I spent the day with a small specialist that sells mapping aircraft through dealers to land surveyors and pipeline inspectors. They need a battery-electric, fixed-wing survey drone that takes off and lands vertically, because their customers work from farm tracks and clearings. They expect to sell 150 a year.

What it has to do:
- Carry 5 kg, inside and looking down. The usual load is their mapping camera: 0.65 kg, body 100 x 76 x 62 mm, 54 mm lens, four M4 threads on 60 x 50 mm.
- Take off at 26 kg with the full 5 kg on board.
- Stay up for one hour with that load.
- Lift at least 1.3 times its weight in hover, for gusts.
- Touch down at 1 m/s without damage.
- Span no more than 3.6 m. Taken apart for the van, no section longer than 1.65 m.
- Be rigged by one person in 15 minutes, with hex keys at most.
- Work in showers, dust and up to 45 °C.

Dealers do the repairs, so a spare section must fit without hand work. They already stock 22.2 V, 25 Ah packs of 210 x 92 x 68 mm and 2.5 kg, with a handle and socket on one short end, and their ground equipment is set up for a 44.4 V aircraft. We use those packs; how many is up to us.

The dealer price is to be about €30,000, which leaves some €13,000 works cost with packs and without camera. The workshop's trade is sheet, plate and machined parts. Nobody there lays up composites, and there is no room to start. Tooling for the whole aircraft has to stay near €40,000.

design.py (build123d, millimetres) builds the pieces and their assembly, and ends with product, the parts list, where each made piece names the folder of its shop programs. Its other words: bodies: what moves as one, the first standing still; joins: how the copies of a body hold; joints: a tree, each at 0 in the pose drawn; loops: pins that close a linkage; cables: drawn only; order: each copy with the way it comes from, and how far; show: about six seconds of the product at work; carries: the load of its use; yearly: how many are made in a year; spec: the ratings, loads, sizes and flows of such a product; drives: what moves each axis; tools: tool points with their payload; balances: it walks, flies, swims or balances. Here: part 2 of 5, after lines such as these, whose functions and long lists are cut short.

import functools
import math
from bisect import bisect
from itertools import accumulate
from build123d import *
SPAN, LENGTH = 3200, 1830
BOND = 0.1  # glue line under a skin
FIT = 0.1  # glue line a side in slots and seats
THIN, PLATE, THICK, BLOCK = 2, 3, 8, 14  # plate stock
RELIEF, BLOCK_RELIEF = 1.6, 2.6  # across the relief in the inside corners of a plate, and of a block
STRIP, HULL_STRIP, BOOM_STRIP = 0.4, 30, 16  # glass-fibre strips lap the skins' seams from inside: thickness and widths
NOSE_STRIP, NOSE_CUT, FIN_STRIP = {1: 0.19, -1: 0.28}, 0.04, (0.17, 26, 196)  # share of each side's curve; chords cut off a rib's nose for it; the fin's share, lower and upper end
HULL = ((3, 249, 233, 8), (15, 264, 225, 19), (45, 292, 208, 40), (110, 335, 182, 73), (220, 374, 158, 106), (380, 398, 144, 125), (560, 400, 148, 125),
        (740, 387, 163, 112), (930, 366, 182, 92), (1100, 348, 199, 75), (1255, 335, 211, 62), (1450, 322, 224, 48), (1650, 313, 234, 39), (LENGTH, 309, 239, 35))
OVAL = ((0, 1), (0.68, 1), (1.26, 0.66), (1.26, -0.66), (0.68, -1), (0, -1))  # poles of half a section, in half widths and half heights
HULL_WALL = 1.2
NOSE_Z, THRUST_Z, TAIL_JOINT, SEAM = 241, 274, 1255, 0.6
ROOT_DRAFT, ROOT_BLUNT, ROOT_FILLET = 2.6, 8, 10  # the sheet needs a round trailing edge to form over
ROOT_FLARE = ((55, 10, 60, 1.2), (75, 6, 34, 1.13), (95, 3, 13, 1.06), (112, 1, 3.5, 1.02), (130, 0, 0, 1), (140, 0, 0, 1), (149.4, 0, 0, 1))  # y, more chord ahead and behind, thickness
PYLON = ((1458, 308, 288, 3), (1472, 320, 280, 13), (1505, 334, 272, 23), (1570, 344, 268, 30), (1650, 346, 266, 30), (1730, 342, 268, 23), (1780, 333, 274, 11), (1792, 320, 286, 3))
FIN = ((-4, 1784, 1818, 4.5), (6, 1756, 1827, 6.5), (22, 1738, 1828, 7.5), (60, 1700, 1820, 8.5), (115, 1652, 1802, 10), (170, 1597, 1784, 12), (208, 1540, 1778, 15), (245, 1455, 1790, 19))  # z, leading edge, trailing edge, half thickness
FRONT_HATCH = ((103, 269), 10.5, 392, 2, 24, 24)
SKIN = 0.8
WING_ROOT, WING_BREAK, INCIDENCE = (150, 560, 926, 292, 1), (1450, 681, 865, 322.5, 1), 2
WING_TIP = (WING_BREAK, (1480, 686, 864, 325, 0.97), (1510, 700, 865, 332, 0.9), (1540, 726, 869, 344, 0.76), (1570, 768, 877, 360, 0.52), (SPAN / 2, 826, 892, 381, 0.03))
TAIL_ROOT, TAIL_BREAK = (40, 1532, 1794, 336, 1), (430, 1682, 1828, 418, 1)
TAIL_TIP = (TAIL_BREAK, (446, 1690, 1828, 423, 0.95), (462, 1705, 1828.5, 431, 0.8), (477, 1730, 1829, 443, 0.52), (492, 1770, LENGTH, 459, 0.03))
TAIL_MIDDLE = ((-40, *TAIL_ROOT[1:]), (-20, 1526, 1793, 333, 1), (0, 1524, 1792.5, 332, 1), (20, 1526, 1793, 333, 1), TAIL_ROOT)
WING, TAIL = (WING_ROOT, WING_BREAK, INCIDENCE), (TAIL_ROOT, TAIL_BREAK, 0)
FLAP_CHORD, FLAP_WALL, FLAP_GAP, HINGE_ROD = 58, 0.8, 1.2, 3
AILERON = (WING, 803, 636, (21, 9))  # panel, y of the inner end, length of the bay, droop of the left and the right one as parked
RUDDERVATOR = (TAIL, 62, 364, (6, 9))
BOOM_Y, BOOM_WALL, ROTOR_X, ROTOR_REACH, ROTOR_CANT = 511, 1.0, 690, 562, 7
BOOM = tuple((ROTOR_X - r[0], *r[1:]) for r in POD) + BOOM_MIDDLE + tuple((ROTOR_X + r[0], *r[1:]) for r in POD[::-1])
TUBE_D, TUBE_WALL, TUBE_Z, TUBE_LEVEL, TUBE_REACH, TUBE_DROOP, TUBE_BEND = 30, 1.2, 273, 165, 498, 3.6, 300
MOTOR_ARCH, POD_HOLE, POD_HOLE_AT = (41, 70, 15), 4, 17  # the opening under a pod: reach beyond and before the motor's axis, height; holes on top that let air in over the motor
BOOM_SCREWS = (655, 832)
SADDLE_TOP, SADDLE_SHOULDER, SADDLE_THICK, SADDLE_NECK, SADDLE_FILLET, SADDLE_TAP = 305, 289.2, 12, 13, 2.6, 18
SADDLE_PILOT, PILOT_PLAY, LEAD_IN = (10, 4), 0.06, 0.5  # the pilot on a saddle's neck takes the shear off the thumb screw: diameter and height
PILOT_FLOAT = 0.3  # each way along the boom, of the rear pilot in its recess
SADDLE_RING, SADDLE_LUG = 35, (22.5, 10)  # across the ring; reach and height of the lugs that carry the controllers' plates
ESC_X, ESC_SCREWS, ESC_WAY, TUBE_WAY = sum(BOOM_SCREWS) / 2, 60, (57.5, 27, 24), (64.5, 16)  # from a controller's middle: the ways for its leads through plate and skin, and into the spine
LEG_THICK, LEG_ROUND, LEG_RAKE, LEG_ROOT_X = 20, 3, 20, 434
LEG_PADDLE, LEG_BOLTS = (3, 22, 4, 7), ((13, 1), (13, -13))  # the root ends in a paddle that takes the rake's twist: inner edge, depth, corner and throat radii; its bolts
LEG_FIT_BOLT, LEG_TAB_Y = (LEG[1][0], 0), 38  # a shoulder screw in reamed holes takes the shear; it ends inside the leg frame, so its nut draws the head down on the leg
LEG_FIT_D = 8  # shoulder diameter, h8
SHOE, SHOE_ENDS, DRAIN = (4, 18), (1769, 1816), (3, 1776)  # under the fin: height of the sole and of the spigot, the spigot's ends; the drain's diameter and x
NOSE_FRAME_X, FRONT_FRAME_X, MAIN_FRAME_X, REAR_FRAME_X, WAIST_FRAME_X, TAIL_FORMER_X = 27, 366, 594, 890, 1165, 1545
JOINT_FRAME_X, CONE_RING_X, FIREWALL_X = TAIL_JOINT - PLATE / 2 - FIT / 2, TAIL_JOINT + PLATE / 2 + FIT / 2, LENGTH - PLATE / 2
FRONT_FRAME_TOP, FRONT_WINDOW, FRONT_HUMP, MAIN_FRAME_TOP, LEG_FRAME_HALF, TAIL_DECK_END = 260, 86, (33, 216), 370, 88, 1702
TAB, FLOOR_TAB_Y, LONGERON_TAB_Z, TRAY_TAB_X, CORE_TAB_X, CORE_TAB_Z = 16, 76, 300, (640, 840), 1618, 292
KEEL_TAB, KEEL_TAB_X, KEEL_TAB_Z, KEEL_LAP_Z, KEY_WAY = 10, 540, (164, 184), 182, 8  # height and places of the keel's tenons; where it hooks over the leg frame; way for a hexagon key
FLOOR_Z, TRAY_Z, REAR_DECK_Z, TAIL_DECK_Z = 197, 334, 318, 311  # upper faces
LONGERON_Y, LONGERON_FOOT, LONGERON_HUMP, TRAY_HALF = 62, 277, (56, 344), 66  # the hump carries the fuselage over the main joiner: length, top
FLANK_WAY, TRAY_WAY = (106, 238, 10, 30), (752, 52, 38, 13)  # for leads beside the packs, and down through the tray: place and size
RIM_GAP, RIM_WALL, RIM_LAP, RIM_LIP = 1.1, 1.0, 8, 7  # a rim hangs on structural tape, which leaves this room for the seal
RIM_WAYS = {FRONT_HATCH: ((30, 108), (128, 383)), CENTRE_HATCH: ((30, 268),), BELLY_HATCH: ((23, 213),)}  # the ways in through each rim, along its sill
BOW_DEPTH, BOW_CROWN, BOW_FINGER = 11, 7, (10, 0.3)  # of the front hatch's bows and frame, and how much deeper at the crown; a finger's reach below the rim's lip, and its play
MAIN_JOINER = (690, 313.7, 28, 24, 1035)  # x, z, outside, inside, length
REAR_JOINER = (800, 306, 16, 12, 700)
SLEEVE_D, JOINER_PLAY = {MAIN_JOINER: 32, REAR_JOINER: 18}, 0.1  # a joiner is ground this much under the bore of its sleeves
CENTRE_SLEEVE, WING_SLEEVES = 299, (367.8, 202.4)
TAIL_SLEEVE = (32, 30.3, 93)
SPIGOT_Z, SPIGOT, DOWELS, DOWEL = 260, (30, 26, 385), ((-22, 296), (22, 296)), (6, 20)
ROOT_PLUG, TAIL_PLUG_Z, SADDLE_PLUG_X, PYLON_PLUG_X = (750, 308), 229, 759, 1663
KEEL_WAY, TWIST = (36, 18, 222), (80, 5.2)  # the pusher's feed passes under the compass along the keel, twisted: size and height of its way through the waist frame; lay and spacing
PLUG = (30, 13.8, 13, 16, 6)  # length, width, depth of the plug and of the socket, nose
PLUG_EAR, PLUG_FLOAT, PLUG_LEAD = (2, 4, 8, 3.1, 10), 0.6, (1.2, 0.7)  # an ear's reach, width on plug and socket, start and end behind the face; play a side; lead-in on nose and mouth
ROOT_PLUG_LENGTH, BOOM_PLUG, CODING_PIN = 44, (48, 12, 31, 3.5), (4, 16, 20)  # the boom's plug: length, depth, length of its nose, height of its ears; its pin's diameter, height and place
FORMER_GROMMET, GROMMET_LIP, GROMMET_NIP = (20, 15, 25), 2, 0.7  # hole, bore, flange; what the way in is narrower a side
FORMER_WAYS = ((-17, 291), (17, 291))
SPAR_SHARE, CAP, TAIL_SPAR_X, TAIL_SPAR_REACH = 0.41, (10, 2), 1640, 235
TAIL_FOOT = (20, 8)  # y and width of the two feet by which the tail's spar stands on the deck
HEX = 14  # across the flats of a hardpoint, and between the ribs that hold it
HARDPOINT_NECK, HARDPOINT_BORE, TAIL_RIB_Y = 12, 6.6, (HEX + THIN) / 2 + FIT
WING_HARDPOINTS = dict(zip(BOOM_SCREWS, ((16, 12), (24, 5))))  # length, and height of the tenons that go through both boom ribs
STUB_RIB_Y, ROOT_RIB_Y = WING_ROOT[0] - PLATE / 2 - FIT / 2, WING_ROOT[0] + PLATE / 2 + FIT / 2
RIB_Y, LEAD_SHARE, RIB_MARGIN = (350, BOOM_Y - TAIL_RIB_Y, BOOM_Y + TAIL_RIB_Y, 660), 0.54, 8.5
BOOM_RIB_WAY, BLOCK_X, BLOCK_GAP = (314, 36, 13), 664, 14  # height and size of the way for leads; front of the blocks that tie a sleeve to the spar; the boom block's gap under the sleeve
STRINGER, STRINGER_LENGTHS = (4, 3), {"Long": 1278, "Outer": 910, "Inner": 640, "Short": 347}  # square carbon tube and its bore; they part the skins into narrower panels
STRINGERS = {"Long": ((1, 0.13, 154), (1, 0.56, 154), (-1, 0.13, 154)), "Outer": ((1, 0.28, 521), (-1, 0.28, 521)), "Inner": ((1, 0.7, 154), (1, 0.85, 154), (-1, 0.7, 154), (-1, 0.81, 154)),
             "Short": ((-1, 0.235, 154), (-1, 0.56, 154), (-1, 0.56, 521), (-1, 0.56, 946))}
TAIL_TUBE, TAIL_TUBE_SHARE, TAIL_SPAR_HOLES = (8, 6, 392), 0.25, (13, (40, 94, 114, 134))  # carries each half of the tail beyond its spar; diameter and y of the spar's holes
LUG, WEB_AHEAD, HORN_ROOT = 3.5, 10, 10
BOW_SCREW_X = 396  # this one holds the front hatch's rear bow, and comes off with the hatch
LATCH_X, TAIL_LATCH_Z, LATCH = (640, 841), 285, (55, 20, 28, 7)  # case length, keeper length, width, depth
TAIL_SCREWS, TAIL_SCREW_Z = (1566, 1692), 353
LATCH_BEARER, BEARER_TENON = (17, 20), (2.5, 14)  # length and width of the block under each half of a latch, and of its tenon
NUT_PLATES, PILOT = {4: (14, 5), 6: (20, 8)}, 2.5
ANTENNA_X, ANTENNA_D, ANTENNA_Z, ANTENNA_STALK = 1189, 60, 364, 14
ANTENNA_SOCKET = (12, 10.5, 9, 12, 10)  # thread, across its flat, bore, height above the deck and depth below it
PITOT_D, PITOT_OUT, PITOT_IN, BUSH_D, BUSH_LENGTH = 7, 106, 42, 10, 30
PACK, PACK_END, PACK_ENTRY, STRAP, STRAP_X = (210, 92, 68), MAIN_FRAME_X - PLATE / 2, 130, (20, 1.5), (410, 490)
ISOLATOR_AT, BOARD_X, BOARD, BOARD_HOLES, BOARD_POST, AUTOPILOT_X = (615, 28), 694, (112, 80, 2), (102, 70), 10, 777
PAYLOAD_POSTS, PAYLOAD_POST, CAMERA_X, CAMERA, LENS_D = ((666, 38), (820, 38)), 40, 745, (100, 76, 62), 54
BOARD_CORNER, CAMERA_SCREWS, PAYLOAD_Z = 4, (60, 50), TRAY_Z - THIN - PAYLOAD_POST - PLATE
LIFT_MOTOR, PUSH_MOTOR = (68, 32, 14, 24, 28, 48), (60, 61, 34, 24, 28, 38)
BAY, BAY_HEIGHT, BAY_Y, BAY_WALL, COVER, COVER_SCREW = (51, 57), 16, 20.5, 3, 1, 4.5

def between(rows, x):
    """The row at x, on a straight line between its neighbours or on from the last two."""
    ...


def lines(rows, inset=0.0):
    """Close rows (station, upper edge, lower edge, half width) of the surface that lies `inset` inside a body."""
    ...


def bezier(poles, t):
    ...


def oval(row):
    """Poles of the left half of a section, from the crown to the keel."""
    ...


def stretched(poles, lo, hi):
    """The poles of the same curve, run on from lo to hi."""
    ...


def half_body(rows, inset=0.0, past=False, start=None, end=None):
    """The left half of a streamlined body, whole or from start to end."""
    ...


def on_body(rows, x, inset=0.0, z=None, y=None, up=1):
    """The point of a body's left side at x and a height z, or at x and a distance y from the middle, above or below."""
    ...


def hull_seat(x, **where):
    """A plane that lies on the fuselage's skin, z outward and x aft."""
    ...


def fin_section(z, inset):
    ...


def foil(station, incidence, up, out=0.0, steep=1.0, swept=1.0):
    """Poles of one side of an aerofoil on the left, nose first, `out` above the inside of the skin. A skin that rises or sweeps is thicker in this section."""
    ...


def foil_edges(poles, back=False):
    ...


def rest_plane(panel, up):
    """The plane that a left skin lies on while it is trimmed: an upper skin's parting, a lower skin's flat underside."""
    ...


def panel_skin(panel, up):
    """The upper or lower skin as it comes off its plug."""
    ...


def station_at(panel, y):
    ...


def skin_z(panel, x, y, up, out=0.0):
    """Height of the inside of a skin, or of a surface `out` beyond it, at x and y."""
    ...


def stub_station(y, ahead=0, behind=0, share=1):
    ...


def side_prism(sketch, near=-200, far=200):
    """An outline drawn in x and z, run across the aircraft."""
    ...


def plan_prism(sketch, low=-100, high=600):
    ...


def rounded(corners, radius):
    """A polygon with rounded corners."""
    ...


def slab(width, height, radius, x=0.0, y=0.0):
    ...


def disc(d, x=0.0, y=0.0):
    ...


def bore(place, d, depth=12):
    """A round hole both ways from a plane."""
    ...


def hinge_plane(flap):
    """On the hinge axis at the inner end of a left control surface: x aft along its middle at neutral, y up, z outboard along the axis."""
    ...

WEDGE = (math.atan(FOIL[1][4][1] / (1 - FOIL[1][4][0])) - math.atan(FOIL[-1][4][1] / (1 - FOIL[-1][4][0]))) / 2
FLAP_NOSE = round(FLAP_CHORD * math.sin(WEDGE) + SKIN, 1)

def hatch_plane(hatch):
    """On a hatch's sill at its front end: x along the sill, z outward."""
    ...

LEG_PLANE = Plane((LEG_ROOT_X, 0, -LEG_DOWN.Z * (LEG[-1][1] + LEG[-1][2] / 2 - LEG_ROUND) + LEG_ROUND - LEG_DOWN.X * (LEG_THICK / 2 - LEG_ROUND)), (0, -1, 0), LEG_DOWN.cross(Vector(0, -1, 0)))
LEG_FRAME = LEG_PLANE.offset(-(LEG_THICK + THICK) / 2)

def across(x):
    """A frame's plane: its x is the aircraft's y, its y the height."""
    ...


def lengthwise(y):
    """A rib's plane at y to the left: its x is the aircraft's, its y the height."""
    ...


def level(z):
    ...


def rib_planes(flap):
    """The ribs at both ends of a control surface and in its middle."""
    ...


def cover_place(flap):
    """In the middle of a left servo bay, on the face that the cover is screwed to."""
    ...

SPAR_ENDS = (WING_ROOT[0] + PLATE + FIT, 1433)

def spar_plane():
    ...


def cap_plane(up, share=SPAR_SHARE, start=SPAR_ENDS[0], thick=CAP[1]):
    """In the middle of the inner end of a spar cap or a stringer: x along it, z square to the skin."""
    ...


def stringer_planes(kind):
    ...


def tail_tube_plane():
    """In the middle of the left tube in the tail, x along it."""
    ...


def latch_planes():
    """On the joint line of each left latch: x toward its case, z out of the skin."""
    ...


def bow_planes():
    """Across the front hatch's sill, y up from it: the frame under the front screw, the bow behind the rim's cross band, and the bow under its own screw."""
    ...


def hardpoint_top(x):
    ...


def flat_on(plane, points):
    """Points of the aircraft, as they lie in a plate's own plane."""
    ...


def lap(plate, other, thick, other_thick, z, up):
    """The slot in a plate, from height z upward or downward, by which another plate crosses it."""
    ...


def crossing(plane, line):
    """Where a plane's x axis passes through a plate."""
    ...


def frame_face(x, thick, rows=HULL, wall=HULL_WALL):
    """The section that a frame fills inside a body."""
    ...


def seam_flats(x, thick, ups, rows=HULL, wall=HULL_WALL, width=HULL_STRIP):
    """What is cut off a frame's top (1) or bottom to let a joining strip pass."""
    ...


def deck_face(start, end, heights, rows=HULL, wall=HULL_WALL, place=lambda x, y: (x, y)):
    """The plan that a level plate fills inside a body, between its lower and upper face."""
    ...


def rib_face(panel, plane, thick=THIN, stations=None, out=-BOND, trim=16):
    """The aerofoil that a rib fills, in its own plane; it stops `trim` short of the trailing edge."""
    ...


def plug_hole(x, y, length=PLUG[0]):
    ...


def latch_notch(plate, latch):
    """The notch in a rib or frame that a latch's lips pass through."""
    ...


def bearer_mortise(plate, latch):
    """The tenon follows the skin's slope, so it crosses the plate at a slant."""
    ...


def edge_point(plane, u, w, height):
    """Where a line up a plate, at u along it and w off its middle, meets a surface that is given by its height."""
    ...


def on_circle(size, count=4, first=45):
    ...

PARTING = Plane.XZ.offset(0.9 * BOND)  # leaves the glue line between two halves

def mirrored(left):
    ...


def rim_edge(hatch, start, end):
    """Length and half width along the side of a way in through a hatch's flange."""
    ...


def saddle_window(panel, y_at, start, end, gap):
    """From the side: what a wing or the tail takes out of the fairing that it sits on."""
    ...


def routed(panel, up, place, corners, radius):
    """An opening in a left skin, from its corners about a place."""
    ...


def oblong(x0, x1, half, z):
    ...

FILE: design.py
def skin_cutouts(panel, up):
    """All that is routed out of a left skin: the bay of the control surface, then the openings for servo, plug, feet and latches."""
    flap = AILERON if panel is WING else RUDDERVATOR
    front = -math.sqrt((FLAP_NOSE + 0.8) ** 2 - (FLAP_NOSE - SKIN + 0.3) ** 2)
    corners = ((front, -FLAP_GAP), (front, flap[2] + FLAP_GAP), (FLAP_CHORD + 12, flap[2] + FLAP_GAP), (FLAP_CHORD + 12, -FLAP_GAP))
    faces = [routed(panel, up, hinge_plane(flap), [(x, up * ((FLAP_CHORD - x) * math.tan(WEDGE) + SKIN / 2), z) for x, z in corners], 1.6)]
    if up < 0:
        faces.append(routed(panel, up, cover_place(flap), oblong(-BAY[0] / 2, BAY[0] / 2, BAY[1] / 2, -SKIN / 2), 4))
        x, y, half = (SADDLE_PLUG_X, BOOM_Y, BOOM_PLUG[0] / 2 + 1.5) if panel is WING else (PYLON_PLUG_X, 0, PLUG[0] / 2 + PLUG_EAR[0] + 1)
        faces.append(routed(panel, up, Pos(x, -y, skin_z(panel, x, y, up)), oblong(-half, half, PLUG[1] / 2 + PLUG_EAR[0] + 0.7, 0), 2))
        if panel is TAIL:
            faces.append(routed(panel, up, Pos(TAIL_SPAR_X, -TAIL_FOOT[0], skin_z(panel, TAIL_SPAR_X, TAIL_FOOT[0], up)), oblong(-5, 5, TAIL_FOOT[1] / 2 + 3.5, 0), 2))
    elif panel is WING:
        faces += [routed(panel, up, latch, oblong(-8, LATCH[0] + 0.5, LATCH[2] / 2 + 0.5, -SKIN / 2), 2.6) for latch in latch_planes()[:2]]
    return faces


def skin_holes(panel, up):
    """Places and size of the drilled holes: above for the hardpoints' necks, below for what they seat on."""
    spots = [(x, -BOOM_Y) for x in BOOM_SCREWS] if panel is WING else [(x, 0) for x in TAIL_SCREWS]
    return spots, HARDPOINT_NECK + 0.3 if up > 0 else 19.5


def centre_seam(up):
    """What lies beyond the centre line of a left tail skin, on the plane that it is trimmed on."""
    # each half of the tail lies flat to be trimmed, so its skins meet in a filled seam
    poles = [p + (0, -SEAM / 2, 0) for p in foil(TAIL_MIDDLE[2], 0, up, SKIN / 2)]
    poles = [Vector(p) for p in flat_on(rest_plane(TAIL, up), poles)]
    poles[0] -= (4, 2.2) if up < 0 else (0, 0.8)  # the upright nose stays on its own side
    corners = [poles[5], poles[5] + (9, 0), poles[5] + (9, 70), poles[0] + (-9, 70), poles[0] + ((poles[0] - poles[1]) * 2 if up < 0 else (-9, 0)), poles[0]]
    return rest_plane(TAIL, up) * Face(Wire([*foil_edges(poles), *(Edge.make_line(a, b) for a, b in zip(corners, corners[1:]))]))


@functools.cache
def trimmed_skin(panel, up):
    """A left skin, as it lies on its rest plane."""
    spots, size = skin_holes(panel, up)
    rest = rest_plane(panel, up)
    own = rest.location.inverse()
    cutouts = [Solid.extrude(face.translate(rest.z_dir * -20), rest.z_dir * 70) for face in skin_cutouts(panel, up) + [centre_seam(up)] * (panel is TAIL)]
    holes = [plan_prism(disc(size, *spot)) for spot in spots]
    with BuildPart() as skin:
        add(own * panel_skin(panel, up))
        for cutout in cutouts + holes:
            add(own * cutout, mode=Mode.SUBTRACT)
        split(bisect_by=Plane.XZ.offset(-rest.to_local_coords(foil((WING_TIP if panel is WING else TAIL_TIP)[-1], panel[2], up)[5]).Y - 0.4), keep=Keep.BOTTOM)
        if panel is WING:
            split(bisect_by=Plane.XZ.offset(1 if up > 0 else 0.4))
        if up > 0:
            split(bisect_by=level(BOND))
    return skin.part


def make_left_upper_wing_skin():
    return trimmed_skin(WING, 1)


def make_left_lower_wing_skin():
    return trimmed_skin(WING, -1)


def make_right_upper_wing_skin():
    return mirrored(trimmed_skin(WING, 1))


def make_right_lower_wing_skin():
    return mirrored(trimmed_skin(WING, -1))


def make_left_upper_tail_skin():
    return trimmed_skin(TAIL, 1)


def make_left_lower_tail_skin():
    return trimmed_skin(TAIL, -1)


def make_right_upper_tail_skin():
    return mirrored(trimmed_skin(TAIL, 1))


def make_right_lower_tail_skin():
    return mirrored(trimmed_skin(TAIL, -1))


def esc_ways():
    return [slab(*ESC_WAY[1:], 5, ESC_X + end * ESC_WAY[0], TUBE_Z + 2) for end in (-1, 1)]


def boom_windows():
    """From the side: the wing's seat, the arch under each pod that motor and plate come out through, then the ways for the controllers' leads and for the saddles' lugs."""
    _, nose, trail, _, _ = station_at(WING, BOOM_Y)
    keel, (beyond, before, high) = between(lines(BOOM), ROTOR_X - ROTOR_REACH)[2], MOTOR_ARCH
    corners = ((-before, -12), (beyond, -12), (beyond, high * 0.45), (beyond / 2, high), (-before, high))
    arches = [rounded([(ROTOR_X + end * (ROTOR_REACH + x), keel + z) for x, z in corners], 8) for end in (-1, 1)]
    lugs = [slab(SADDLE_THICK + 3, SADDLE_LUG[1] + 6, 3.2, x, TUBE_Z) for x in BOOM_SCREWS]
    return [saddle_window(WING, lambda x: BOOM_Y, nose + 1.5, trail, 1.9), *arches, *esc_ways(), *lugs]


def pod_holes():
    return [Plane(on_body(BOOM, ROTOR_X + end * ROTOR_REACH + way * POD_HOLE_AT, y=POD_HOLE_AT)) for end in (-1, 1) for way in (-1, 1)]


@functools.cache
def make_left_boom_skin():
    with BuildPart() as skin:
        add(half_body(BOOM))
        split(bisect_by=PARTING)
        add(half_body(BOOM, BOOM_WALL, True), mode=Mode.SUBTRACT)
        add([side_prism(face) for face in boom_windows()] + [bore(seat, POD_HOLE, 4) for seat in pod_holes()], mode=Mode.SUBTRACT)
    return skin.part


def make_right_boom_skin():
    return mirrored(make_left_boom_skin())


# ---------------------------------------------------------------- joining strips

def strip_section(outer, inner):
    """Each face is two curves that start on the seam."""
    curves = [Edge.make_bezier(*poles) for poles in (outer[0][::-1], outer[1], inner[1][::-1], inner[0])]
    return Wire([*curves[:2], Edge.make_line(outer[1][-1], inner[1][-1]), *curves[2:], Edge.make_line(inner[0][-1], outer[0][-1])])


def centre_strip(halves, start, end, step):
    """Across a seam on the centre plane; `halves` gives the poles of its left half at a station and a depth under the skin."""
    count, across_seam = max(round((end - start) / step), 3), lambda left: (left, [Vector(p.X, -p.Y, p.Z) for p in left])
    stations = [start + (end - start) * k / count for k in range(count + 1)]
    return Solid.make_loft([strip_section(*(across_seam(halves(at, depth)) for depth in (BOND, BOND + STRIP))) for at in stations])


def body_strip(rows, wall, width, up, start, end):
    """Along a body's crown (1) or keel."""
    def halves(x, depth):
        row = between(lines(rows, wall + depth), x)
        return stretched(oval(row)[::up], 0, width / 2 / (5 * OVAL[1][0] * row[3]))
    return centre_strip(halves, start, end, 40 if rows is HULL else 16)


# body, wall, width, crown (1) or keel, start, end
SEAM_STRIPS = {"Front keel strip": (HULL, HULL_WALL, HULL_STRIP, -1, 45, 615), "Rear keel strip": (HULL, HULL_WALL, HULL_STRIP, -1, 880, 1250), "Crown strip": (HULL, HULL_WALL, HULL_STRIP, 1, 880, 1250),
               "Cone keel strip": (HULL, HULL_WALL, HULL_STRIP, -1, 1260, 1450), "Cone crown strip": (HULL, HULL_WALL, HULL_STRIP, 1, 1260, 1450),
               "Boom keel strip": (BOOM, BOOM_WALL, BOOM_STRIP, -1, 205, 1175), "Front boom strip": (BOOM, BOOM_WALL, BOOM_STRIP, 1, 75, 585), "Rear boom strip": (BOOM, BOOM_WALL, BOOM_STRIP, 1, 915, 1305)}


def seam_strip(name):
    with BuildPart() as strip:
        add(body_strip(*SEAM_STRIPS[name]))
        if name == "Crown strip":
            add(bore(hull_seat(ANTENNA_X, y=0), ANTENNA_STALK + 2), mode=Mode.SUBTRACT)
    return strip.part


def make_fin_strip():
    return centre_strip(lambda z, depth: stretched(fin_section(z, HULL_WALL + depth), 0, FIN_STRIP[0]), *FIN_STRIP[1:], 12)


NOSE_STRIP_ENDS = {WING: (155, 1427), TAIL: (44, 414)}


def nose_strip(panel):
    """Inside the leading edge of a left panel."""
    faces = lambda y: ([stretched(foil(station_at(panel, y), panel[2], up, -depth)[:5], 0, NOSE_STRIP[up]) for up in (1, -1)] for depth in (BOND, BOND + STRIP))
    return Solid.make_loft([strip_section(*faces(y)) for y in NOSE_STRIP_ENDS[panel]], ruled=True)


def nose_cut(panel, plane):
    """What is cut off a rib's nose to let that strip pass."""
    _, nose, trail, _, _ = station_at(panel, plane.origin.Y)
    return span(-400, rib_face(panel, plane).bounding_box().min.X + NOSE_CUT * (trail - nose), -400, 400)


# ---------------------------------------------------------------- frames and decks, cut from plate

def reliefs(face, size):
    """A round relief in each sharp inside corner: the cutter turns in it, and a square tab seats."""
    discs = []
    for wire in face.wires():
        edges = wire.order_edges()
        for before, after in zip(edges, edges[1:] + edges[:1]):
            corner, inward = after.position_at(0), after.tangent_at(0) - before.tangent_at(1)
            if inward.length > 0.8 and not face.is_inside(corner + inward.normalized() * 0.05):
                discs.append(disc(size, *tuple(corner + inward.normalized() * (size / 2 - 0.05))[:2]))
    return discs


def plate(thick, outline, *cutouts, relief=RELIEF):
    """A flat piece about its middle plane. The outline may be several faces that overlap."""
    with BuildPart() as part:
        with BuildSketch() as sketch:
            add(outline)
            for cutout in cutouts:
                add(cutout, mode=Mode.SUBTRACT)
            for corner in reliefs(sketch.face(), relief):
                add(corner, mode=Mode.SUBTRACT)
        extrude(amount=thick / 2, both=True)
    return part.part


def span(x0, x1, y0, y1, radius=0):
    return slab(abs(x1 - x0), abs(y1 - y0), radius, (x0 + x1) / 2, (y0 + y1) / 2)


def mortise(width, height, x, y):
    """The slot that takes a tab of this section."""
    return slab(width + 2 * FIT, height + 2 * FIT, 0, x, y)


def above(z):
    return span(-300, 300, z, 600)


def below(z):
    return span(-300, 300, z, -600)


def face_of(x, thick, way):
    """Where a plate ends that is bonded to the front (-1) or the back (1) of a frame."""
    return x + way * (thick / 2 + FIT)


def make_nose_frame():
    return plate(THIN, frame_face(NOSE_FRAME_X, THIN), disc(BUSH_D + 2 * FIT, 0, NOSE_Z))


def hull_arch(plane, inset):
    """The upper half of the hull's section, `inset` inside it, that a leaning plate fills."""
    front, left = plane.offset(-PLATE / 2), []
    for t in (k / 24 for k in range(13)):
        p = front.origin
        for _ in range(6):
            p = Vector(bezier(oval(between(lines(HULL, inset), crossing(front, level(p.Z)).X)), t))
        left += flat_on(plane, [p])
    points = left[:0:-1] + [(-u, v) for u, v in left]
    return Face(Wire([Edge.make_spline(points), Edge.make_line(points[-1], points[0])]))


def under_arch(plane, inset):
    """What a bow leaves free, and the height of the bow's crown."""
    return Pos(0, -BOW_CROWN) * hull_arch(plane, inset + BOW_DEPTH), hull_arch(plane, inset).bounding_box().max.Y


def make_hatch_frame():
    """A tied arch under the front rim's cross band. It straddles the front screw's nut, and takes its pull to both sills."""
    plane, inset, (base, height) = bow_planes()[0], HULL_WALL + RIM_GAP + RIM_WALL + BOND, NUT_PLATES[4]
    free, crown = under_arch(plane, inset)
    window = (free - below(BOW_DEPTH - RIM_LAP)).face()
    return plate(PLATE, hull_arch(plane, inset), below(-RIM_LAP), window.fillet_2d(4, window.vertices().sort_by(Axis.Y)[:2]), slab(base + 1, 2 * height + 2.4, 0, 0, crown))


def hatch_bow(plane, *cutouts):
    """Bonded in the front hatch. A finger at each end drops inside the rim's lip, so the seal can't spread the hatch's sides."""
    (reach, play), step, sill = BOW_FINGER, RIM_LIP + 1.5, hatch_plane(FRONT_HATCH)
    lip = between(rim_edge(FRONT_HATCH, *RIM_WAYS[FRONT_HATCH][1]), sill.to_local_coords(plane.from_local_coords((0, RIM_LIP, -PLATE / 2))).X)[1] - play
    beside = [(lip, step), (lip, RIM_LIP - reach / 2), (lip - 2, RIM_LIP - reach), (0, RIM_LIP - reach), (0, -200), (200, -200), (200, step)]
    ends = [rounded([(side * u, v) for u, v in beside], 0) for side in (-1, 1)]
    return plate(PLATE, hull_arch(plane, HULL_WALL + BOND), under_arch(plane, HULL_WALL + BOND)[0], *ends, *cutouts)


def make_front_hatch_bow():
    return hatch_bow(bow_planes()[1])


NUT_DEPTH = HULL_WALL + RIM_GAP + RIM_WALL + 0.25  # of a hatch's nut plates, under the outside of the skin


def make_rear_hatch_bow():
    """Its screw's nut plate lies in a T-slot."""
    plane, (base, height) = bow_planes()[2], NUT_PLATES[4]
    nut = plane.to_local_coords(hull_seat(BOW_SCREW_X, y=0).origin).Y - NUT_DEPTH
    return hatch_bow(plane, slab(4.5, 2 * height, 0, 0, nut), span(-base / 2 - 0.5, base / 2 + 0.5, nut, nut - height - 1))


def floor_slots():
    return [mortise(TAB, PLATE, y, FLOOR_Z - PLATE / 2) for y in (-FLOOR_TAB_Y, FLOOR_TAB_Y)] + [mortise(PLATE, KEEL_TAB, 0, z) for z in KEEL_TAB_Z]


def flank_ways():
    y, z, width, height = FLANK_WAY
    return [slab(width, height, width / 2 - 0.5, side * y, z) for side in (-1, 1)]


def make_front_frame():
    """The keel bears on its middle in a landing, so it is deepest there. A key reaches the legs' bolts through it."""
    half, hump = FRONT_HUMP
    inside = rounded([(-FRONT_WINDOW, 400), (-FRONT_WINDOW, FLOOR_Z + 4), (-half - 4, FLOOR_Z + 4), (8 - half, hump), (half - 8, hump), (half + 4, FLOOR_Z + 4), (FRONT_WINDOW, FLOOR_Z + 4), (FRONT_WINDOW, 400)], 12)
    keys = [crossing(across(FRONT_FRAME_X), Plane(place.position, LEG_PLANE.z_dir, LEG_PLANE.x_dir)) for place in leg_bolts(*LEG_BOLTS, LEG_FIT_BOLT)]
    return plate(PLATE, frame_face(FRONT_FRAME_X, PLATE), above(FRONT_FRAME_TOP), inside, *(disc(KEY_WAY, p.Y, p.Z) for p in keys), *flank_ways(), *floor_slots(), *seam_flats(FRONT_FRAME_X, PLATE, [-1]))


def longeron_slots():
    return [mortise(PLATE, TAB, y, LONGERON_TAB_Z) for y in (-LONGERON_Y, LONGERON_Y)]


def make_main_frame():
    windows = [span(side * inner, side * outer, low, high, 10) for side in (-1, 1) for inner, outer, low, high in ((8, 86, 208, 250), (8, 50, 262, 324), (14, 54, 166, 190))]
    strap = [slab(STRAP[1] + 1.5, STRAP[0] + 1, 0, side * (PACK[1] + 1.5 * STRAP[1] + 0.3), FLOOR_Z + PACK[2]) for side in (-1, 1)]
    return plate(PLATE, frame_face(MAIN_FRAME_X, PLATE), above(MAIN_FRAME_TOP), span(-46, 46, TRAY_Z + 2, 400, 8), *windows, *strap, *flank_ways(), *floor_slots(), *longeron_slots(),
                 *seam_flats(MAIN_FRAME_X, PLATE, [-1]))


def make_rear_frame():
    deck = mortise(2 * TAB, THIN, 0, REAR_DECK_Z - THIN / 2)
    return plate(PLATE, frame_face(REAR_FRAME_X, PLATE), span(-50, 50, 208, REAR_DECK_Z - 7, 22), span(-36, 36, REAR_DECK_Z + 6, 352, 10), deck, *longeron_slots(), *seam_flats(REAR_FRAME_X, PLATE, [1, -1]))


def spigot_hole():
    return disc(TAIL_SLEEVE[0] + 2 * FIT, 0, SPIGOT_Z)


def make_waist_frame():
    under = REAR_DECK_Z - THIN - FIT
    return plate(THIN, [frame_face(WAIST_FRAME_X, THIN) - above(under), span(-TAB / 2, TAB / 2, under - 1, REAR_DECK_Z)], spigot_hole(), slab(44, 20, 8, 0, under - 20), slab(*KEEL_WAY[:2], 8, 0, KEEL_WAY[2]),
                 *(slab(24, 50, 11, y, 266) for y in (-40, 40)), *seam_flats(WAIST_FRAME_X, THIN, [-1]))


def tail_joint_plate(x, *holes):
    seat = [cutout(across(x), latch_planes()[2]) for cutout in (latch_notch, bearer_mortise)]
    return plate(PLATE, frame_face(x, PLATE), plug_hole(0, TAIL_PLUG_Z), *(disc(DOWEL[0] + 2 * FIT, *spot) for spot in DOWELS), *seat, *(face.mirror(Plane.YZ) for face in seat),
                 *(disc(22, y, 260) for y in (-36, 36)), slab(24, 26, 11, 0, 298), *holes)


def make_joint_frame():
    return tail_joint_plate(JOINT_FRAME_X, spigot_hole(), mortise(TAB, THIN, 0, REAR_DECK_Z - THIN / 2))


def make_cone_ring():
    return tail_joint_plate(CONE_RING_X, disc(SPIGOT[0] + 2 * FIT, 0, SPIGOT_Z))

def make_battery_floor():
    front, rear = face_of(FRONT_FRAME_X, PLATE, 1), face_of(MAIN_FRAME_X, PLATE, -1)
    tabs = [span(FRONT_FRAME_X - PLATE / 2, MAIN_FRAME_X + PLATE / 2, y - TAB / 2, y + TAB / 2) for y in (-FLOOR_TAB_Y, FLOOR_TAB_Y)]
    straps = [span(x - STRAP[0] / 2 - 0.5, x + STRAP[0] / 2 + 0.5, side * (PACK[1] - 0.5), side * 120) for x in STRAP_X for side in (-1, 1)]
    windows = [span(x0, x1, side * 6, side * 66, 5) for x0, x1 in ((350, 434), (480, 584)) for side in (-1, 1)]  # the legs' bolts go in through the front ones
    rake = math.radians(LEG_RAKE)
    leg_x = LEG_FRAME.origin.X + (FLOOR_Z - PLATE / 2 - LEG_FRAME.origin.Z) * math.tan(rake)
    leg_slots = [mortise(THICK / math.cos(rake) + PLATE * math.tan(rake), 2 * TAB, leg_x, y) for y in (-LEG_TAB_Y, LEG_TAB_Y)]
    return plate(PLATE, [deck_face(front, rear, (FLOOR_Z - PLATE, FLOOR_Z)), *tabs], *straps, *windows, *leg_slots, mortise(TAB, PLATE, KEEL_TAB_X, 0))


def make_keel():
    """It hooks over the leg frame, and takes the twist of the legs' rake to the front and the main frame."""
    front, rear, top = face_of(FRONT_FRAME_X, PLATE, 1), face_of(MAIN_FRAME_X, PLATE, -1), FLOOR_Z - PLATE - FIT
    bottom = [(x, on_body(HULL, x, HULL_WALL + 2 * BOND + STRIP, y=PLATE / 2, up=-1).Z) for x in (front + (rear - front) * k / 6 for k in range(7))]
    corners = [bottom[-1], (rear, top), (front, top), bottom[0]]
    outline = Face(Wire([Edge.make_spline(bottom), *(Edge.make_line(a, b) for a, b in zip(corners, corners[1:]))]))
    tabs = [*(span(FRONT_FRAME_X - PLATE / 2, MAIN_FRAME_X + PLATE / 2, z - KEEL_TAB / 2, z + KEEL_TAB / 2) for z in KEEL_TAB_Z), span(KEEL_TAB_X - TAB / 2, KEEL_TAB_X + TAB / 2, top - 1, FLOOR_Z - 0.2)]
    straps = [slab(STRAP[0] + 1, 2 * STRAP[1] + 1, 0, x, top) for x in STRAP_X]
    windows = [slab(length, height, height / 2 - 0.5, x, 170) for x, length, height in ((386, 25, 24), (417, 23, 22), (496, 50, 28), (557, 56, 28))]
    return plate(PLATE, [outline, *tabs], *straps, lap(lengthwise(0), LEG_FRAME, PLATE, THICK, KEEL_LAP_Z, -1), *windows)


def leg_frame_blank():
    """A landing stretches its lower edge, so the keel crosses it from above. It is thick enough to bear the rake's share of the bending on its flat."""
    top = (FLOOR_Z - PLATE - FIT - LEG_FRAME.offset(THICK / 2).origin.Z) / LEG_FRAME.y_dir.Z
    bottom = [edge_point(LEG_FRAME, LEG_FRAME_HALF * k / 6, -THICK / 2, lambda p: on_body(HULL, p.X, HULL_WALL + BOND, y=abs(p.Y), up=-1).Z) for k in range(-6, 7)]
    corners = [bottom[-1], (LEG_FRAME_HALF, top), (-LEG_FRAME_HALF, top), bottom[0]]
    outline = Face(Wire([Edge.make_spline(bottom), *(Edge.make_line(a, b) for a, b in zip(corners, corners[1:]))]))
    tabs = [span(y - TAB, y + TAB, top - 1, top + PLATE) for y in (-LEG_TAB_Y, LEG_TAB_Y)]
    _, flat = edge_point(LEG_FRAME, HULL_STRIP / 2, -THICK / 2, lambda p: on_body(HULL, p.X, HULL_WALL + 2 * BOND + STRIP, y=abs(p.Y), up=-1).Z)
    holes = [disc(20, side * 36, 4) for side in (-1, 1)]
    return plate(THICK, [outline, *tabs], span(-100, 100, flat, flat - 20), lap(LEG_FRAME, lengthwise(0), THICK, PLATE, KEEL_LAP_Z, 1), *holes)


def both_legs(*spots):
    """In the leg frame's plane: left, then right."""
    return [(-side * u, v) for side in (-1, 1) for u, v in spots]


def make_leg_frame():
    with BuildPart() as frame:
        add(leg_frame_blank())
        for size, spots in ((6, LEG_BOLTS), (LEG_FIT_D, [LEG_FIT_BOLT])):
            with Locations(*both_legs(*spots)):
                Cylinder(size / 2, 2 * THICK, mode=Mode.SUBTRACT)
    return frame.part


def sleeve_holes(*joiners):
    return [disc(SLEEVE_D[joiner] + 2 * FIT, *joiner[:2]) for joiner in joiners]


def make_longeron():
    front, rear, top = face_of(MAIN_FRAME_X, PLATE, 1), face_of(REAR_FRAME_X, PLATE, -1), TRAY_Z - THIN - FIT
    tabs = [span(MAIN_FRAME_X - PLATE / 2, REAR_FRAME_X + PLATE / 2, LONGERON_TAB_Z - TAB / 2, LONGERON_TAB_Z + TAB / 2), *(span(x - TAB / 2, x + TAB / 2, top - 1, TRAY_Z) for x in TRAY_TAB_X)]
    hump = span(MAIN_JOINER[0] - LONGERON_HUMP[0] / 2, MAIN_JOINER[0] + LONGERON_HUMP[0] / 2, MAIN_JOINER[1], LONGERON_HUMP[1], 8)
    return plate(PLATE, [span(front, rear, LONGERON_FOOT, top), hump, *tabs], *sleeve_holes(MAIN_JOINER, REAR_JOINER), slab(ROOT_PLUG_LENGTH + 4, 22, 10, ROOT_PLUG[0], ROOT_PLUG[1] + 1), *(slab(48, 36, 14, x, LONGERON_TAB_Z) for x in (636, 850)))


def payload_posts():
    return [(x, side * y) for x, y in PAYLOAD_POSTS for side in (-1, 1)]


def corners_of(size, x=0.0):
    return [(x + a * size[0] / 2, b * size[1] / 2) for a in (-1, 1) for b in (-1, 1)]


def make_avionics_tray():
    outline = span(face_of(MAIN_FRAME_X, PLATE, 1), face_of(REAR_FRAME_X, PLATE, -1), -TRAY_HALF, TRAY_HALF)
    holes = [disc(4.3, *p) for p in payload_posts()] + [disc(3.2, *p) for p in corners_of(BOARD_HOLES, BOARD_X)]
    slots = [mortise(TAB, PLATE, x, y) for x in TRAY_TAB_X for y in (-LONGERON_Y, LONGERON_Y)]
    humps = [mortise(LONGERON_HUMP[0], 10, MAIN_JOINER[0], side * (LONGERON_Y - PLATE / 2 + 5)) for side in (-1, 1)]
    ways = [slab(*TRAY_WAY[2:], 5, TRAY_WAY[0], side * TRAY_WAY[1]) for side in (-1, 1)]
    return plate(THIN, outline, *holes, *slots, *humps, *ways, slab(88, 54, 8, BOARD_X), slab(48, 100, 10, 856))


def make_payload_plate():
    (front, y), (rear, _) = PAYLOAD_POSTS
    holes = [disc(4.3, *p) for p in payload_posts() + corners_of(CAMERA_SCREWS, CAMERA_X)]
    return plate(PLATE, span(front - 7, rear + 7, -y - 8, y + 8, 8), *holes, slab(40, 30, 10, CAMERA_X), *(slab(24, 50, 10, x) for x in (front + 24, rear - 21)))


def flatted(size, flat, play=0.0):
    """A circle with a flat toward +x."""
    return (disc(size + 2 * play) - span(flat - size / 2 + play, size, -size, size)).face()


def make_rear_deck():
    front, rear = face_of(REAR_FRAME_X, PLATE, 1), face_of(JOINT_FRAME_X, PLATE, -1)
    tabs = [span(REAR_FRAME_X - PLATE / 2, front + 1, -TAB, TAB), span(rear - 1, JOINT_FRAME_X + PLATE / 2 - 0.1, -TAB / 2, TAB / 2)]
    windows = [rounded([(x0, -y0), (x1, -y1), (x1, y1), (x0, y0)], 14) for x0, y0, x1, y1 in ((908, 66, 1020, 55), (1036, 53, 1148, 41))]
    return plate(THIN, [deck_face(front, rear, (REAR_DECK_Z - THIN, REAR_DECK_Z)), *tabs], *windows, mortise(THIN, TAB, WAIST_FRAME_X, 0), Pos(ANTENNA_X, 0) * flatted(*ANTENNA_SOCKET[:2], FIT))


def root_plate(plane, outline, *cutouts):
    return plate(PLATE, outline, *cutouts, *sleeve_holes(MAIN_JOINER, REAR_JOINER), plug_hole(*ROOT_PLUG, ROOT_PLUG_LENGTH), *(cutout(plane, latch) for latch in latch_planes()[:2] for cutout in (latch_notch, bearer_mortise)))


def make_latch_bearer():
    """Backs a latch's case or keeper, which is bonded on it. Its tenon goes into the rib, so neither a thumb nor the pull can prise the latch off the rib's edge."""
    (length, width), (reach, tenon) = LATCH_BEARER, BEARER_TENON
    return plate(THICK, [span(0, length, -width / 2, width / 2), span(-reach, 1, -tenon / 2, tenon / 2)])


def make_stub_rib():
    plane = lengthwise(STUB_RIB_Y)
    return root_plate(plane, rib_face(WING, plane, PLATE, (stub_station(ROOT_FLARE[-2][0]), stub_station(ROOT_FLARE[-1][0])), 0.3 - BOND, ROOT_BLUNT + 4))


def keyhole(size, x, y):
    """Open toward +y, so that a lead with its plugs and grommet on can be laid in."""
    return disc(size, x, y) + span(x - size / 2 + GROMMET_NIP, x + size / 2 - GROMMET_NIP, y, y + 40)


def make_tail_former():
    under = TAIL_DECK_Z - PLATE - FIT
    return plate(PLATE, frame_face(TAIL_FORMER_X, PLATE), above(under), disc(SPIGOT[0] + 2 * FIT, 0, SPIGOT_Z), mortise(THIN, TAB, 0, CORE_TAB_Z), *(keyhole(FORMER_GROMMET[0], *spot) for spot in FORMER_WAYS))


def motor_screws(motor):
    return on_circle(motor[5])


def make_firewall():
    holes = [disc(4.3, p.X, THRUST_Z + p.Y) for p in motor_screws(PUSH_MOTOR)]
    return plate(PLATE, frame_face(FIREWALL_X, PLATE), *holes, disc(14, 0, THRUST_Z), *(slab(8, 15, 3, y, THRUST_Z) for y in (-22, 22)), *(mortise(THIN, 8, 0, THRUST_Z + z) for z in (-22, 22)))


def make_tail_deck():
    outline = deck_face(TAIL_FORMER_X - 9, TAIL_DECK_END, (TAIL_DECK_Z - PLATE, TAIL_DECK_Z), PYLON)
    windows = [slab(50, 14, 6.5, 1604, y) for y in (-13, 13)]
    return plate(PLATE, outline, *(disc(6.4, x) for x in TAIL_SCREWS), mortise(TAB, THIN, CORE_TAB_X, 0), *windows, plug_hole(PYLON_PLUG_X, 0))


def make_fin_core():
    """Carries the tail deck and the firewall. Its foot stands in the shoe, which joins it to the fin's skins."""
    front, rear, top = face_of(TAIL_FORMER_X, PLATE, 1), face_of(FIREWALL_X, PLATE, -1), TAIL_DECK_Z - PLATE - FIT
    leading = [(x + 16, z) for z, x, _, _ in FIN[-2:1:-1]]
    trailing = [(x - 0.25 * (x - nose), z) for z, nose, x, _ in FIN[2:-1]]
    foot = [(FIN[0][1], SHOE[0] + FIT), (FIN[0][2] - 8, SHOE[0] + FIT)]
    outline = rounded([(front, top), (front, 232), *leading, *foot, *trailing, (1740, 242), (rear, 242), (rear, 305), (1760, top)], 0)
    tabs = [span(TAIL_FORMER_X - PLATE / 2, front + 1, CORE_TAB_Z - TAB / 2, CORE_TAB_Z + TAB / 2), span(CORE_TAB_X - TAB / 2, CORE_TAB_X + TAB / 2, top - 1, TAIL_DECK_Z),
            *(span(rear - 1, LENGTH - 0.3, THRUST_Z + z - 4, THRUST_Z + z + 4) for z in (-22, 22))]
    windows = [slab(22, 28, 3, x, top) for x in (*TAIL_SCREWS, PYLON_PLUG_X)] + [slab(60, 34, 15, 1775, THRUST_Z), disc(52, 1680, 196), disc(40, 1712, 132)]
    return plate(THIN, [outline, *tabs], *windows)


def make_fin_shoe():
    """A sole under the fin's skins, and a spigot between them with a slot for the core."""
    def between_heights(low, high, inset):
        halves = [fin_section(low + (high - low) * k / 3, inset) for k in range(4)]
        return Solid.make_loft([Wire([Edge.make_bezier(*s), Edge.make_bezier(*((x, -y, z) for x, y, z in s[::-1]))]) for s in halves])
    with BuildPart() as shoe:
        add(between_heights(SHOE[0] - 1, SHOE[1], HULL_WALL + 2 * BOND))
        split(bisect_by=across(SHOE_ENDS[0]))
        split(bisect_by=across(SHOE_ENDS[1]), keep=Keep.BOTTOM)
        add(between_heights(0, SHOE[0] - 3 * BOND, 0))
        add(plan_prism(span(FIN[2][1], SHOE_ENDS[1] - 4, -THIN / 2 - FIT, THIN / 2 + FIT), SHOE[0]), mode=Mode.SUBTRACT)
        add(plan_prism(disc(*DRAIN)), mode=Mode.SUBTRACT)
    return shoe.part


# ---------------------------------------------------------------- ribs and spars

def strip_notch(plane, strip, up, width, depth, play=0.2):
    """Where a spar cap or a stringer passes through a rib."""
    middle, way = crossing(plane, strip), strip.z_dir * (up * math.copysign(1, strip.z_dir.Z))
    return rounded(flat_on(plane, [middle + strip.y_dir * (a * (width / 2 + play)) + way * b for a, b in ((-1, -depth / 2 - play / 2), (1, -depth / 2 - play / 2), (1, depth + 2), (-1, depth + 2))]), 0)


def cap_notches(plane, play=0.2):
    return [strip_notch(plane, cap_plane(up), up, *CAP, play) for up in (1, -1)]


def stringers_through(plane):
    """Kind, number and skin of the left stringers that pass a rib."""
    return [(kind, k, up) for kind, rows in STRINGERS.items() for k, (up, _, start) in enumerate(rows) if start < -plane.origin.Y < start + STRINGER_LENGTHS[kind]]


def spar_middle(plane):
    return sum(crossing(plane, cap_plane(up)).Z for up in (1, -1)) / 2


def rib_hole(plane, panel, share, length, margin=4.5):
    """An opening for leads, or for lightness, at a share of a rib's chord."""
    y = -plane.origin.Y
    _, nose, trail, _, _ = station_at(panel, y)
    x = nose + share * (trail - nose)
    low, high = max(skin_z(panel, x + d, y, -1) for d in (-length / 2, length / 2)), min(skin_z(panel, x + d, y, 1) for d in (-length / 2, length / 2))
    height = min(round(high - low - 2 * margin), length - 1)
    return slab(length, height, height / 2 - 0.5, *flat_on(plane, [(x, -y, (low + high) / 2)])[0])


def wing_rib(plane, *cutouts, outline=None):
    stringers = [strip_notch(plane, stringer_planes(kind)[k], up, STRINGER[0], STRINGER[0], 0.3) for kind, k, up in stringers_through(plane)]
    return plate(THIN, outline or rib_face(WING, plane), nose_cut(WING, plane), *cap_notches(plane), *stringers, *cutouts)


def lapped_rib(plane, *cutouts, outline=None):
    """A rib that crosses the spar in a half lap."""
    return wing_rib(plane, lap(plane, spar_plane(), THIN, THIN, spar_middle(plane), 1), *cutouts, outline=outline)


def wing_hole(plane, share, length):
    return rib_hole(plane, WING, share, length, RIB_MARGIN)


def spar_mortise(plane, y):
    """For the tenon on the end of a spar, at the spar's middle height at y."""
    return mortise(THIN + FIT, TAB, crossing(plane, spar_plane()).X, spar_middle(lengthwise(y)))


def boom_rib(plane, *cutouts):
    """It carries the boom on the hardpoints' tenons, so nothing cuts it to half depth. The socket's ear lies in a notch under the way for the leads."""
    z, length, height = BOOM_RIB_WAY
    ear = mortise(PLUG_EAR[2], PLUG_EAR[4] - PLUG_EAR[3], SADDLE_PLUG_X, SADDLE_PLUG_Z + sum(PLUG_EAR[3:]) / 2)
    tenons = [mortise(*size, x, SADDLE_TOP + size[1] / 2) for x, size in WING_HARDPOINTS.items()]
    return wing_rib(plane, spar_mortise(plane, BOOM_Y), slab(length, height, 5, SADDLE_PLUG_X, z), ear, *tenons, wing_hole(plane, 0.1, 22), *cutouts)


def sleeve_block(y, *cutouts):
    """Fills the wing round the main sleeve, back to the spar's web and under its caps."""
    plane = lengthwise(y)
    web = crossing(plane.offset(-BLOCK / 2), spar_plane()).X - THIN / 2 - FIT
    return plate(BLOCK, rib_face(WING, plane, BLOCK) & span(BLOCK_X, web, 0, 400), *cap_notches(plane, 0.6), *sleeve_holes(MAIN_JOINER), *cutouts, relief=BLOCK_RELIEF)


ROOT_BLOCK_Y = ROOT_RIB_Y + PLATE / 2 + FIT + BLOCK / 2


def make_root_block():
    return sleeve_block(ROOT_BLOCK_Y)


def make_boom_block():
    return sleeve_block(BOOM_Y, slab(BLOCK_GAP, 20, 0, MAIN_JOINER[0], MAIN_JOINER[1] - 20))


def make_root_rib():
    plane = lengthwise(ROOT_RIB_Y)
    return root_plate(plane, rib_face(WING, plane, PLATE), spar_mortise(plane, ROOT_RIB_Y), rib_hole(plane, WING, 0.1, 36))


def make_inner_rib():
    plane = lengthwise(RIB_Y[0])
    return lapped_rib(plane, *sleeve_holes(MAIN_JOINER, REAR_JOINER), wing_hole(plane, LEAD_SHARE, 30), wing_hole(plane, 0.18, 40))


def make_inner_boom_rib():
    return boom_rib(lengthwise(RIB_Y[1]), *sleeve_holes(MAIN_JOINER))


def make_outer_boom_rib():
    return boom_rib(lengthwise(RIB_Y[2]))


def make_middle_rib():
    plane = lengthwise(RIB_Y[3])
    return lapped_rib(plane, wing_hole(plane, LEAD_SHARE, 30), wing_hole(plane, 0.24, 56))


def rod_hole(glue=FIT):
    """The rod is bonded in the end ribs; the middle rib's lug and the horn are reamed for it."""
    return disc(HINGE_ROD + glue)


def lug_outline(flap):
    """The rib in the middle of a control surface ends in a lug round the hinge rod."""
    rib = rib_face(flap[0], rib_planes(flap)[1]) - span(-FLAP_NOSE - 0.6, 100, -30, 30) - span(-WEB_AHEAD - THIN / 2 - FIT, 0, 0, 30)
    return [rib, rounded([(-WEB_AHEAD, 0), (-WEB_AHEAD, -LUG - 3), (0, -LUG), (0, LUG), (-WEB_AHEAD + THIN / 2 + FIT, LUG), (-WEB_AHEAD + THIN / 2 + FIT, 0)], 0), disc(2 * LUG)]


def make_inner_aileron_rib():
    plane = rib_planes(AILERON)[0]
    return lapped_rib(plane, rod_hole(), wing_hole(plane, LEAD_SHARE, 30), wing_hole(plane, 0.24, 52))


def make_middle_aileron_rib():
    plane = rib_planes(AILERON)[1]
    return lapped_rib(plane, rod_hole(0), wing_hole(plane, 0.24, 40), outline=lug_outline(AILERON))


def make_outer_aileron_rib():
    plane = rib_planes(AILERON)[2]
    return plate(THIN, rib_face(WING, plane), rod_hole(), rib_hole(plane, WING, 0.22, 30))


def spar_web(start, end, tenons, ribs):
    """The web between the caps from y to y. A tenon is given by the y of its tip, and by the y at which the spar's middle height is taken."""
    plane = spar_plane()
    edges = [flat_on(plane, [crossing(lengthwise(y), cap_plane(up)) - (0, 0, up * (CAP[1] / 2 + 2 * FIT)) for y in (start, end)]) for up in (1, -1)]
    along = lambda y: plane.to_local_coords(crossing(lengthwise(y), plane)).X
    tips = [(along(tip), along(start + 1 if tip < start else end - 1), spar_middle(lengthwise(y))) for tip, y in tenons]
    return plate(THIN, [rounded(edges[0] + edges[1][::-1], 0), *(span(a, b, z - TAB / 2, z + TAB / 2) for a, b, z in tips)], *(lap(plane, rib, THIN, THIN, spar_middle(rib), -1) for rib in ribs))


def make_root_spar():
    return spar_web(SPAR_ENDS[0] + FIT, RIB_Y[1] - THIN / 2 - 1.5 * FIT, ((WING_ROOT[0] + 2 * FIT, ROOT_RIB_Y), (BOOM_Y - FIT, BOOM_Y)), [lengthwise(RIB_Y[0])])


def make_wing_spar():
    return spar_web(RIB_Y[2] + THIN / 2 + 1.5 * FIT, SPAR_ENDS[1], [(BOOM_Y + FIT, BOOM_Y)], [lengthwise(RIB_Y[3]), *rib_planes(AILERON)[:2]])


def stringer(kind):
    with BuildPart() as part:
        with BuildSketch(Plane.YZ):
            Rectangle(STRINGER[0], STRINGER[0])
            Circle(STRINGER[1] / 2, mode=Mode.SUBTRACT)
        extrude(amount=STRINGER_LENGTHS[kind])
    return part.part


def web_plane(flap):
    hinge = hinge_plane(flap)
    return Plane(hinge.from_local_coords((-WEB_AHEAD, 0, flap[2] / 2)), hinge.z_dir, -hinge.x_dir)


def rear_web(flap):
    """Closes a panel in front of its control surface."""
    plane, half = web_plane(flap), flap[2] / 2 + FLAP_GAP / 2 - FIT
    sides = [Edge.make_spline([edge_point(plane, half * k / 3, -THIN / 2, lambda p: skin_z(flap[0], p.X, p.Y, up, -BOND)) for k in range(-3, 4)]) for up in (1, -1)]
    outline = Face(Wire([*sides, *(Edge.make_line(sides[0] @ t, sides[1] @ t) for t in (0, 1))]))
    return plate(THIN, outline, span(-THIN / 2 - FIT, THIN / 2 + FIT, -20, FIT))


def make_aileron_web():
    return rear_web(AILERON)


def make_ruddervator_web():
    return rear_web(RUDDERVATOR)


def tail_middle(plane):
    y = -crossing(plane, Plane((TAIL_SPAR_X, 0, TAIL_ROOT[3]), (0, 1, 0), (1, 0, 0))).Y
    return sum(skin_z(TAIL, TAIL_SPAR_X, y, up) for up in (1, -1)) / 2


def tail_rib(plane, outline, *cutouts):
    return plate(THIN, outline, lap(plane, across(TAIL_SPAR_X), THIN, PLATE, tail_middle(plane), 1), *cutouts)


def make_tail_centre_rib():
    plane = lengthwise(TAIL_RIB_Y)
    return tail_rib(plane, rib_face(TAIL, lengthwise(TAIL_RIB_Y ** 2 / TAIL_MIDDLE[3][0]), THIN, TAIL_MIDDLE[2:4]), slab(22, 10, 4.5, PYLON_PLUG_X, 343),
                    mortise(PLUG_EAR[2], 2 * PLUG_EAR[4], PYLON_PLUG_X, PYLON_PLUG_Z))


def tube_hole(plane):
    """The tail's tube crosses its ribs at a slant."""
    slant = math.acos(abs(plane.z_dir.dot(tail_tube_plane().x_dir)))
    length = TAIL_TUBE[0] / math.cos(slant) + THIN * math.tan(slant)
    return slab(length + 2 * FIT, TAIL_TUBE[0] + 2 * FIT, TAIL_TUBE[0] / 2, *flat_on(plane, [crossing(plane, tail_tube_plane())])[0])


def make_inner_ruddervator_rib():
    plane = rib_planes(RUDDERVATOR)[0]
    return tail_rib(plane, rib_face(TAIL, plane), nose_cut(TAIL, plane), rod_hole(), tube_hole(plane), rib_hole(plane, TAIL, 0.52, 30))


def make_middle_ruddervator_rib():
    plane = rib_planes(RUDDERVATOR)[1]
    return plate(THIN, lug_outline(RUDDERVATOR), nose_cut(TAIL, plane), rod_hole(0), tube_hole(plane), rib_hole(plane, TAIL, 0.45, 30))


def make_outer_ruddervator_rib():
    plane = rib_planes(RUDDERVATOR)[2]
    return plate(THIN, rib_face(TAIL, plane), rod_hole(), tube_hole(plane))


def make_tail_spar():
    plane, root, sides = across(TAIL_SPAR_X), TAIL_ROOT[0], []
    height = lambda y, up: up * min(up * skin_z(TAIL, TAIL_SPAR_X + d, y, up, -BOND) for d in (-PLATE / 2, PLATE / 2))
    for up in (1, -1):
        left = [(y, height(y, up)) for y in (-TAIL_SPAR_REACH + (TAIL_SPAR_REACH - root) * k / 5 for k in range(6))]
        sides.append([left, [(r[0], height(r[0], up)) for r in TAIL_MIDDLE], [(-y, z) for y, z in left[::-1]]])
    ends = [Edge.make_line(sides[0][k][k], sides[1][k][k]) for k in (0, -1)]
    ribs = [lengthwise(TAIL_RIB_Y), rib_planes(RUDDERVATOR)[0]]
    slots = [lap(plane, rib, PLATE, THIN, tail_middle(rib), -1) for rib in ribs]
    slots += [disc(TAIL_SPAR_HOLES[0], -y, (height(y, 1) + height(y, -1)) / 2) for y in TAIL_SPAR_HOLES[1]]
    line = tail_tube_plane()
    reach = (TAIL_TUBE[0] + PLATE * math.sqrt(1 - line.x_dir.X ** 2)) / line.x_dir.X  # the tube's slanted way through the plate
    slots.append(Pos(*flat_on(plane, [crossing(plane, line)])[0]) * Rot(0, 0, math.degrees(math.atan(line.x_dir.Z / line.x_dir.Y))) * slab(reach + 1, TAIL_TUBE[0] + 2 * FIT, TAIL_TUBE[0] / 2 - 0.5))
    feet = [span(y - TAIL_FOOT[1] / 2, y + TAIL_FOOT[1] / 2, TAIL_DECK_Z, TAIL_ROOT[3]) for y in (-TAIL_FOOT[0], TAIL_FOOT[0])]
    return plate(PLATE, [Face(Wire([*(Edge.make_spline(run) for side in sides for run in side), *ends])), *feet], *slots, *(slot.mirror(Plane.YZ) for slot in slots))


def tube(outside, inside, length):
    """About its middle, along z."""
    with BuildPart() as part:
        with BuildSketch():
            Circle(outside / 2)
            if inside:
                Circle(inside / 2, mode=Mode.SUBTRACT)
        extrude(amount=length / 2, both=True)
    return part.part


def sleeve(joiner, length):
    return tube(SLEEVE_D[joiner], joiner[2], length)


def joiner_tube(joiner):
    return tube(joiner[2] - JOINER_PLAY, *joiner[3:])


def spanwise(joiner, y):
    return Plane((joiner[0], -y, joiner[1]), (1, 0, 0), (0, -1, 0))


def make_main_centre_sleeve():
    return sleeve(MAIN_JOINER, CENTRE_SLEEVE)


def make_rear_centre_sleeve():
    return sleeve(REAR_JOINER, CENTRE_SLEEVE)


def make_main_wing_sleeve():
    return sleeve(MAIN_JOINER, WING_SLEEVES[0])


def make_rear_wing_sleeve():
    return sleeve(REAR_JOINER, WING_SLEEVES[1])


def make_sleeve_cap():
    return plate(THIN, disc(REAR_JOINER[2] - 2 * FIT))


def make_tail_sleeve():
    return tube(*TAIL_SLEEVE)


# ---------------------------------------------------------------- turned and milled fittings

def turned(*profile):
    """A solid of revolution about z from (radius, z) points."""
    with BuildPart() as part:
        with BuildSketch(Plane.XZ):
            add(rounded(profile, 0))
        revolve(axis=Axis.Z)
    return part.part


def hardpoint(section, shoulder, length):
    """A section from z = 0 to the shoulder, then a round neck that comes up through the skin."""
    with BuildPart() as part:
        extrude(section, shoulder)
        Cylinder(HARDPOINT_NECK / 2, length, align=(Align.CENTER, Align.CENTER, Align.MIN))
        chamfer(part.edges().sort_by(Axis.Z)[-1], 0.4)
        Cylinder(HARDPOINT_BORE / 2, 3 * length, mode=Mode.SUBTRACT)
    return part.part


def wing_hardpoint_sizes(x):
    half = WING_HARDPOINTS[x][0] / 2
    return math.floor(min(skin_z(WING, x + d, BOOM_Y, 1) for d in (-half, half)) - BOND) - SADDLE_TOP, round(hardpoint_top(x) - SADDLE_TOP, 1)


OVER_RIBS, RECESS_DEPTH = HEX + 2 * (FIT + THIN), SADDLE_PILOT[1] + 0.3


def pilot_recess(x):
    """The front one is round and places the boom; the rear one is oblong and aims it, so any boom fits its wing."""
    size = SADDLE_PILOT[0]
    return disc(size) if x == BOOM_SCREWS[0] else SlotOverall(size + 2 * PILOT_FLOAT, size, mode=Mode.PRIVATE).face()


def wing_hardpoint(x):
    """A tenon on each side goes through a boom rib, and the saddle's pilot goes in the recess below."""
    (length, tenon), recess = WING_HARDPOINTS[x], pilot_recess(x)
    with BuildPart() as part:
        add(hardpoint(slab(length, HEX, 0), *wing_hardpoint_sizes(x)))
        extrude(slab(length, OVER_RIBS, 0) - disc(HARDPOINT_BORE), tenon)
        extrude(recess, RECESS_DEPTH, mode=Mode.SUBTRACT)
        chamfer(part.faces().sort_by(Axis.Z)[0].inner_wires()[0].edges(), LEAD_IN)
    return part.part


TAIL_HARDPOINT = (35, TAIL_SCREW_Z - TAIL_DECK_Z)


def make_front_hardpoint():
    return wing_hardpoint(BOOM_SCREWS[0])


def make_rear_hardpoint():
    return wing_hardpoint(BOOM_SCREWS[1])


def make_tail_hardpoint():
    return hardpoint(RegularPolygon(HEX / 2, 6, major_radius=False, mode=Mode.PRIVATE).face(), *TAIL_HARDPOINT)


def make_nose_bush():
    bore_r, cap = PITOT_D / 2 + 0.05, HULL[0][0] - BOND
    return turned((bore_r, 0), (BUSH_D / 2, 0), (7.8, cap), (BUSH_D / 2, cap), (BUSH_D / 2, BUSH_LENGTH - 0.5), (BUSH_D / 2 - 0.5, BUSH_LENGTH), (bore_r, BUSH_LENGTH))
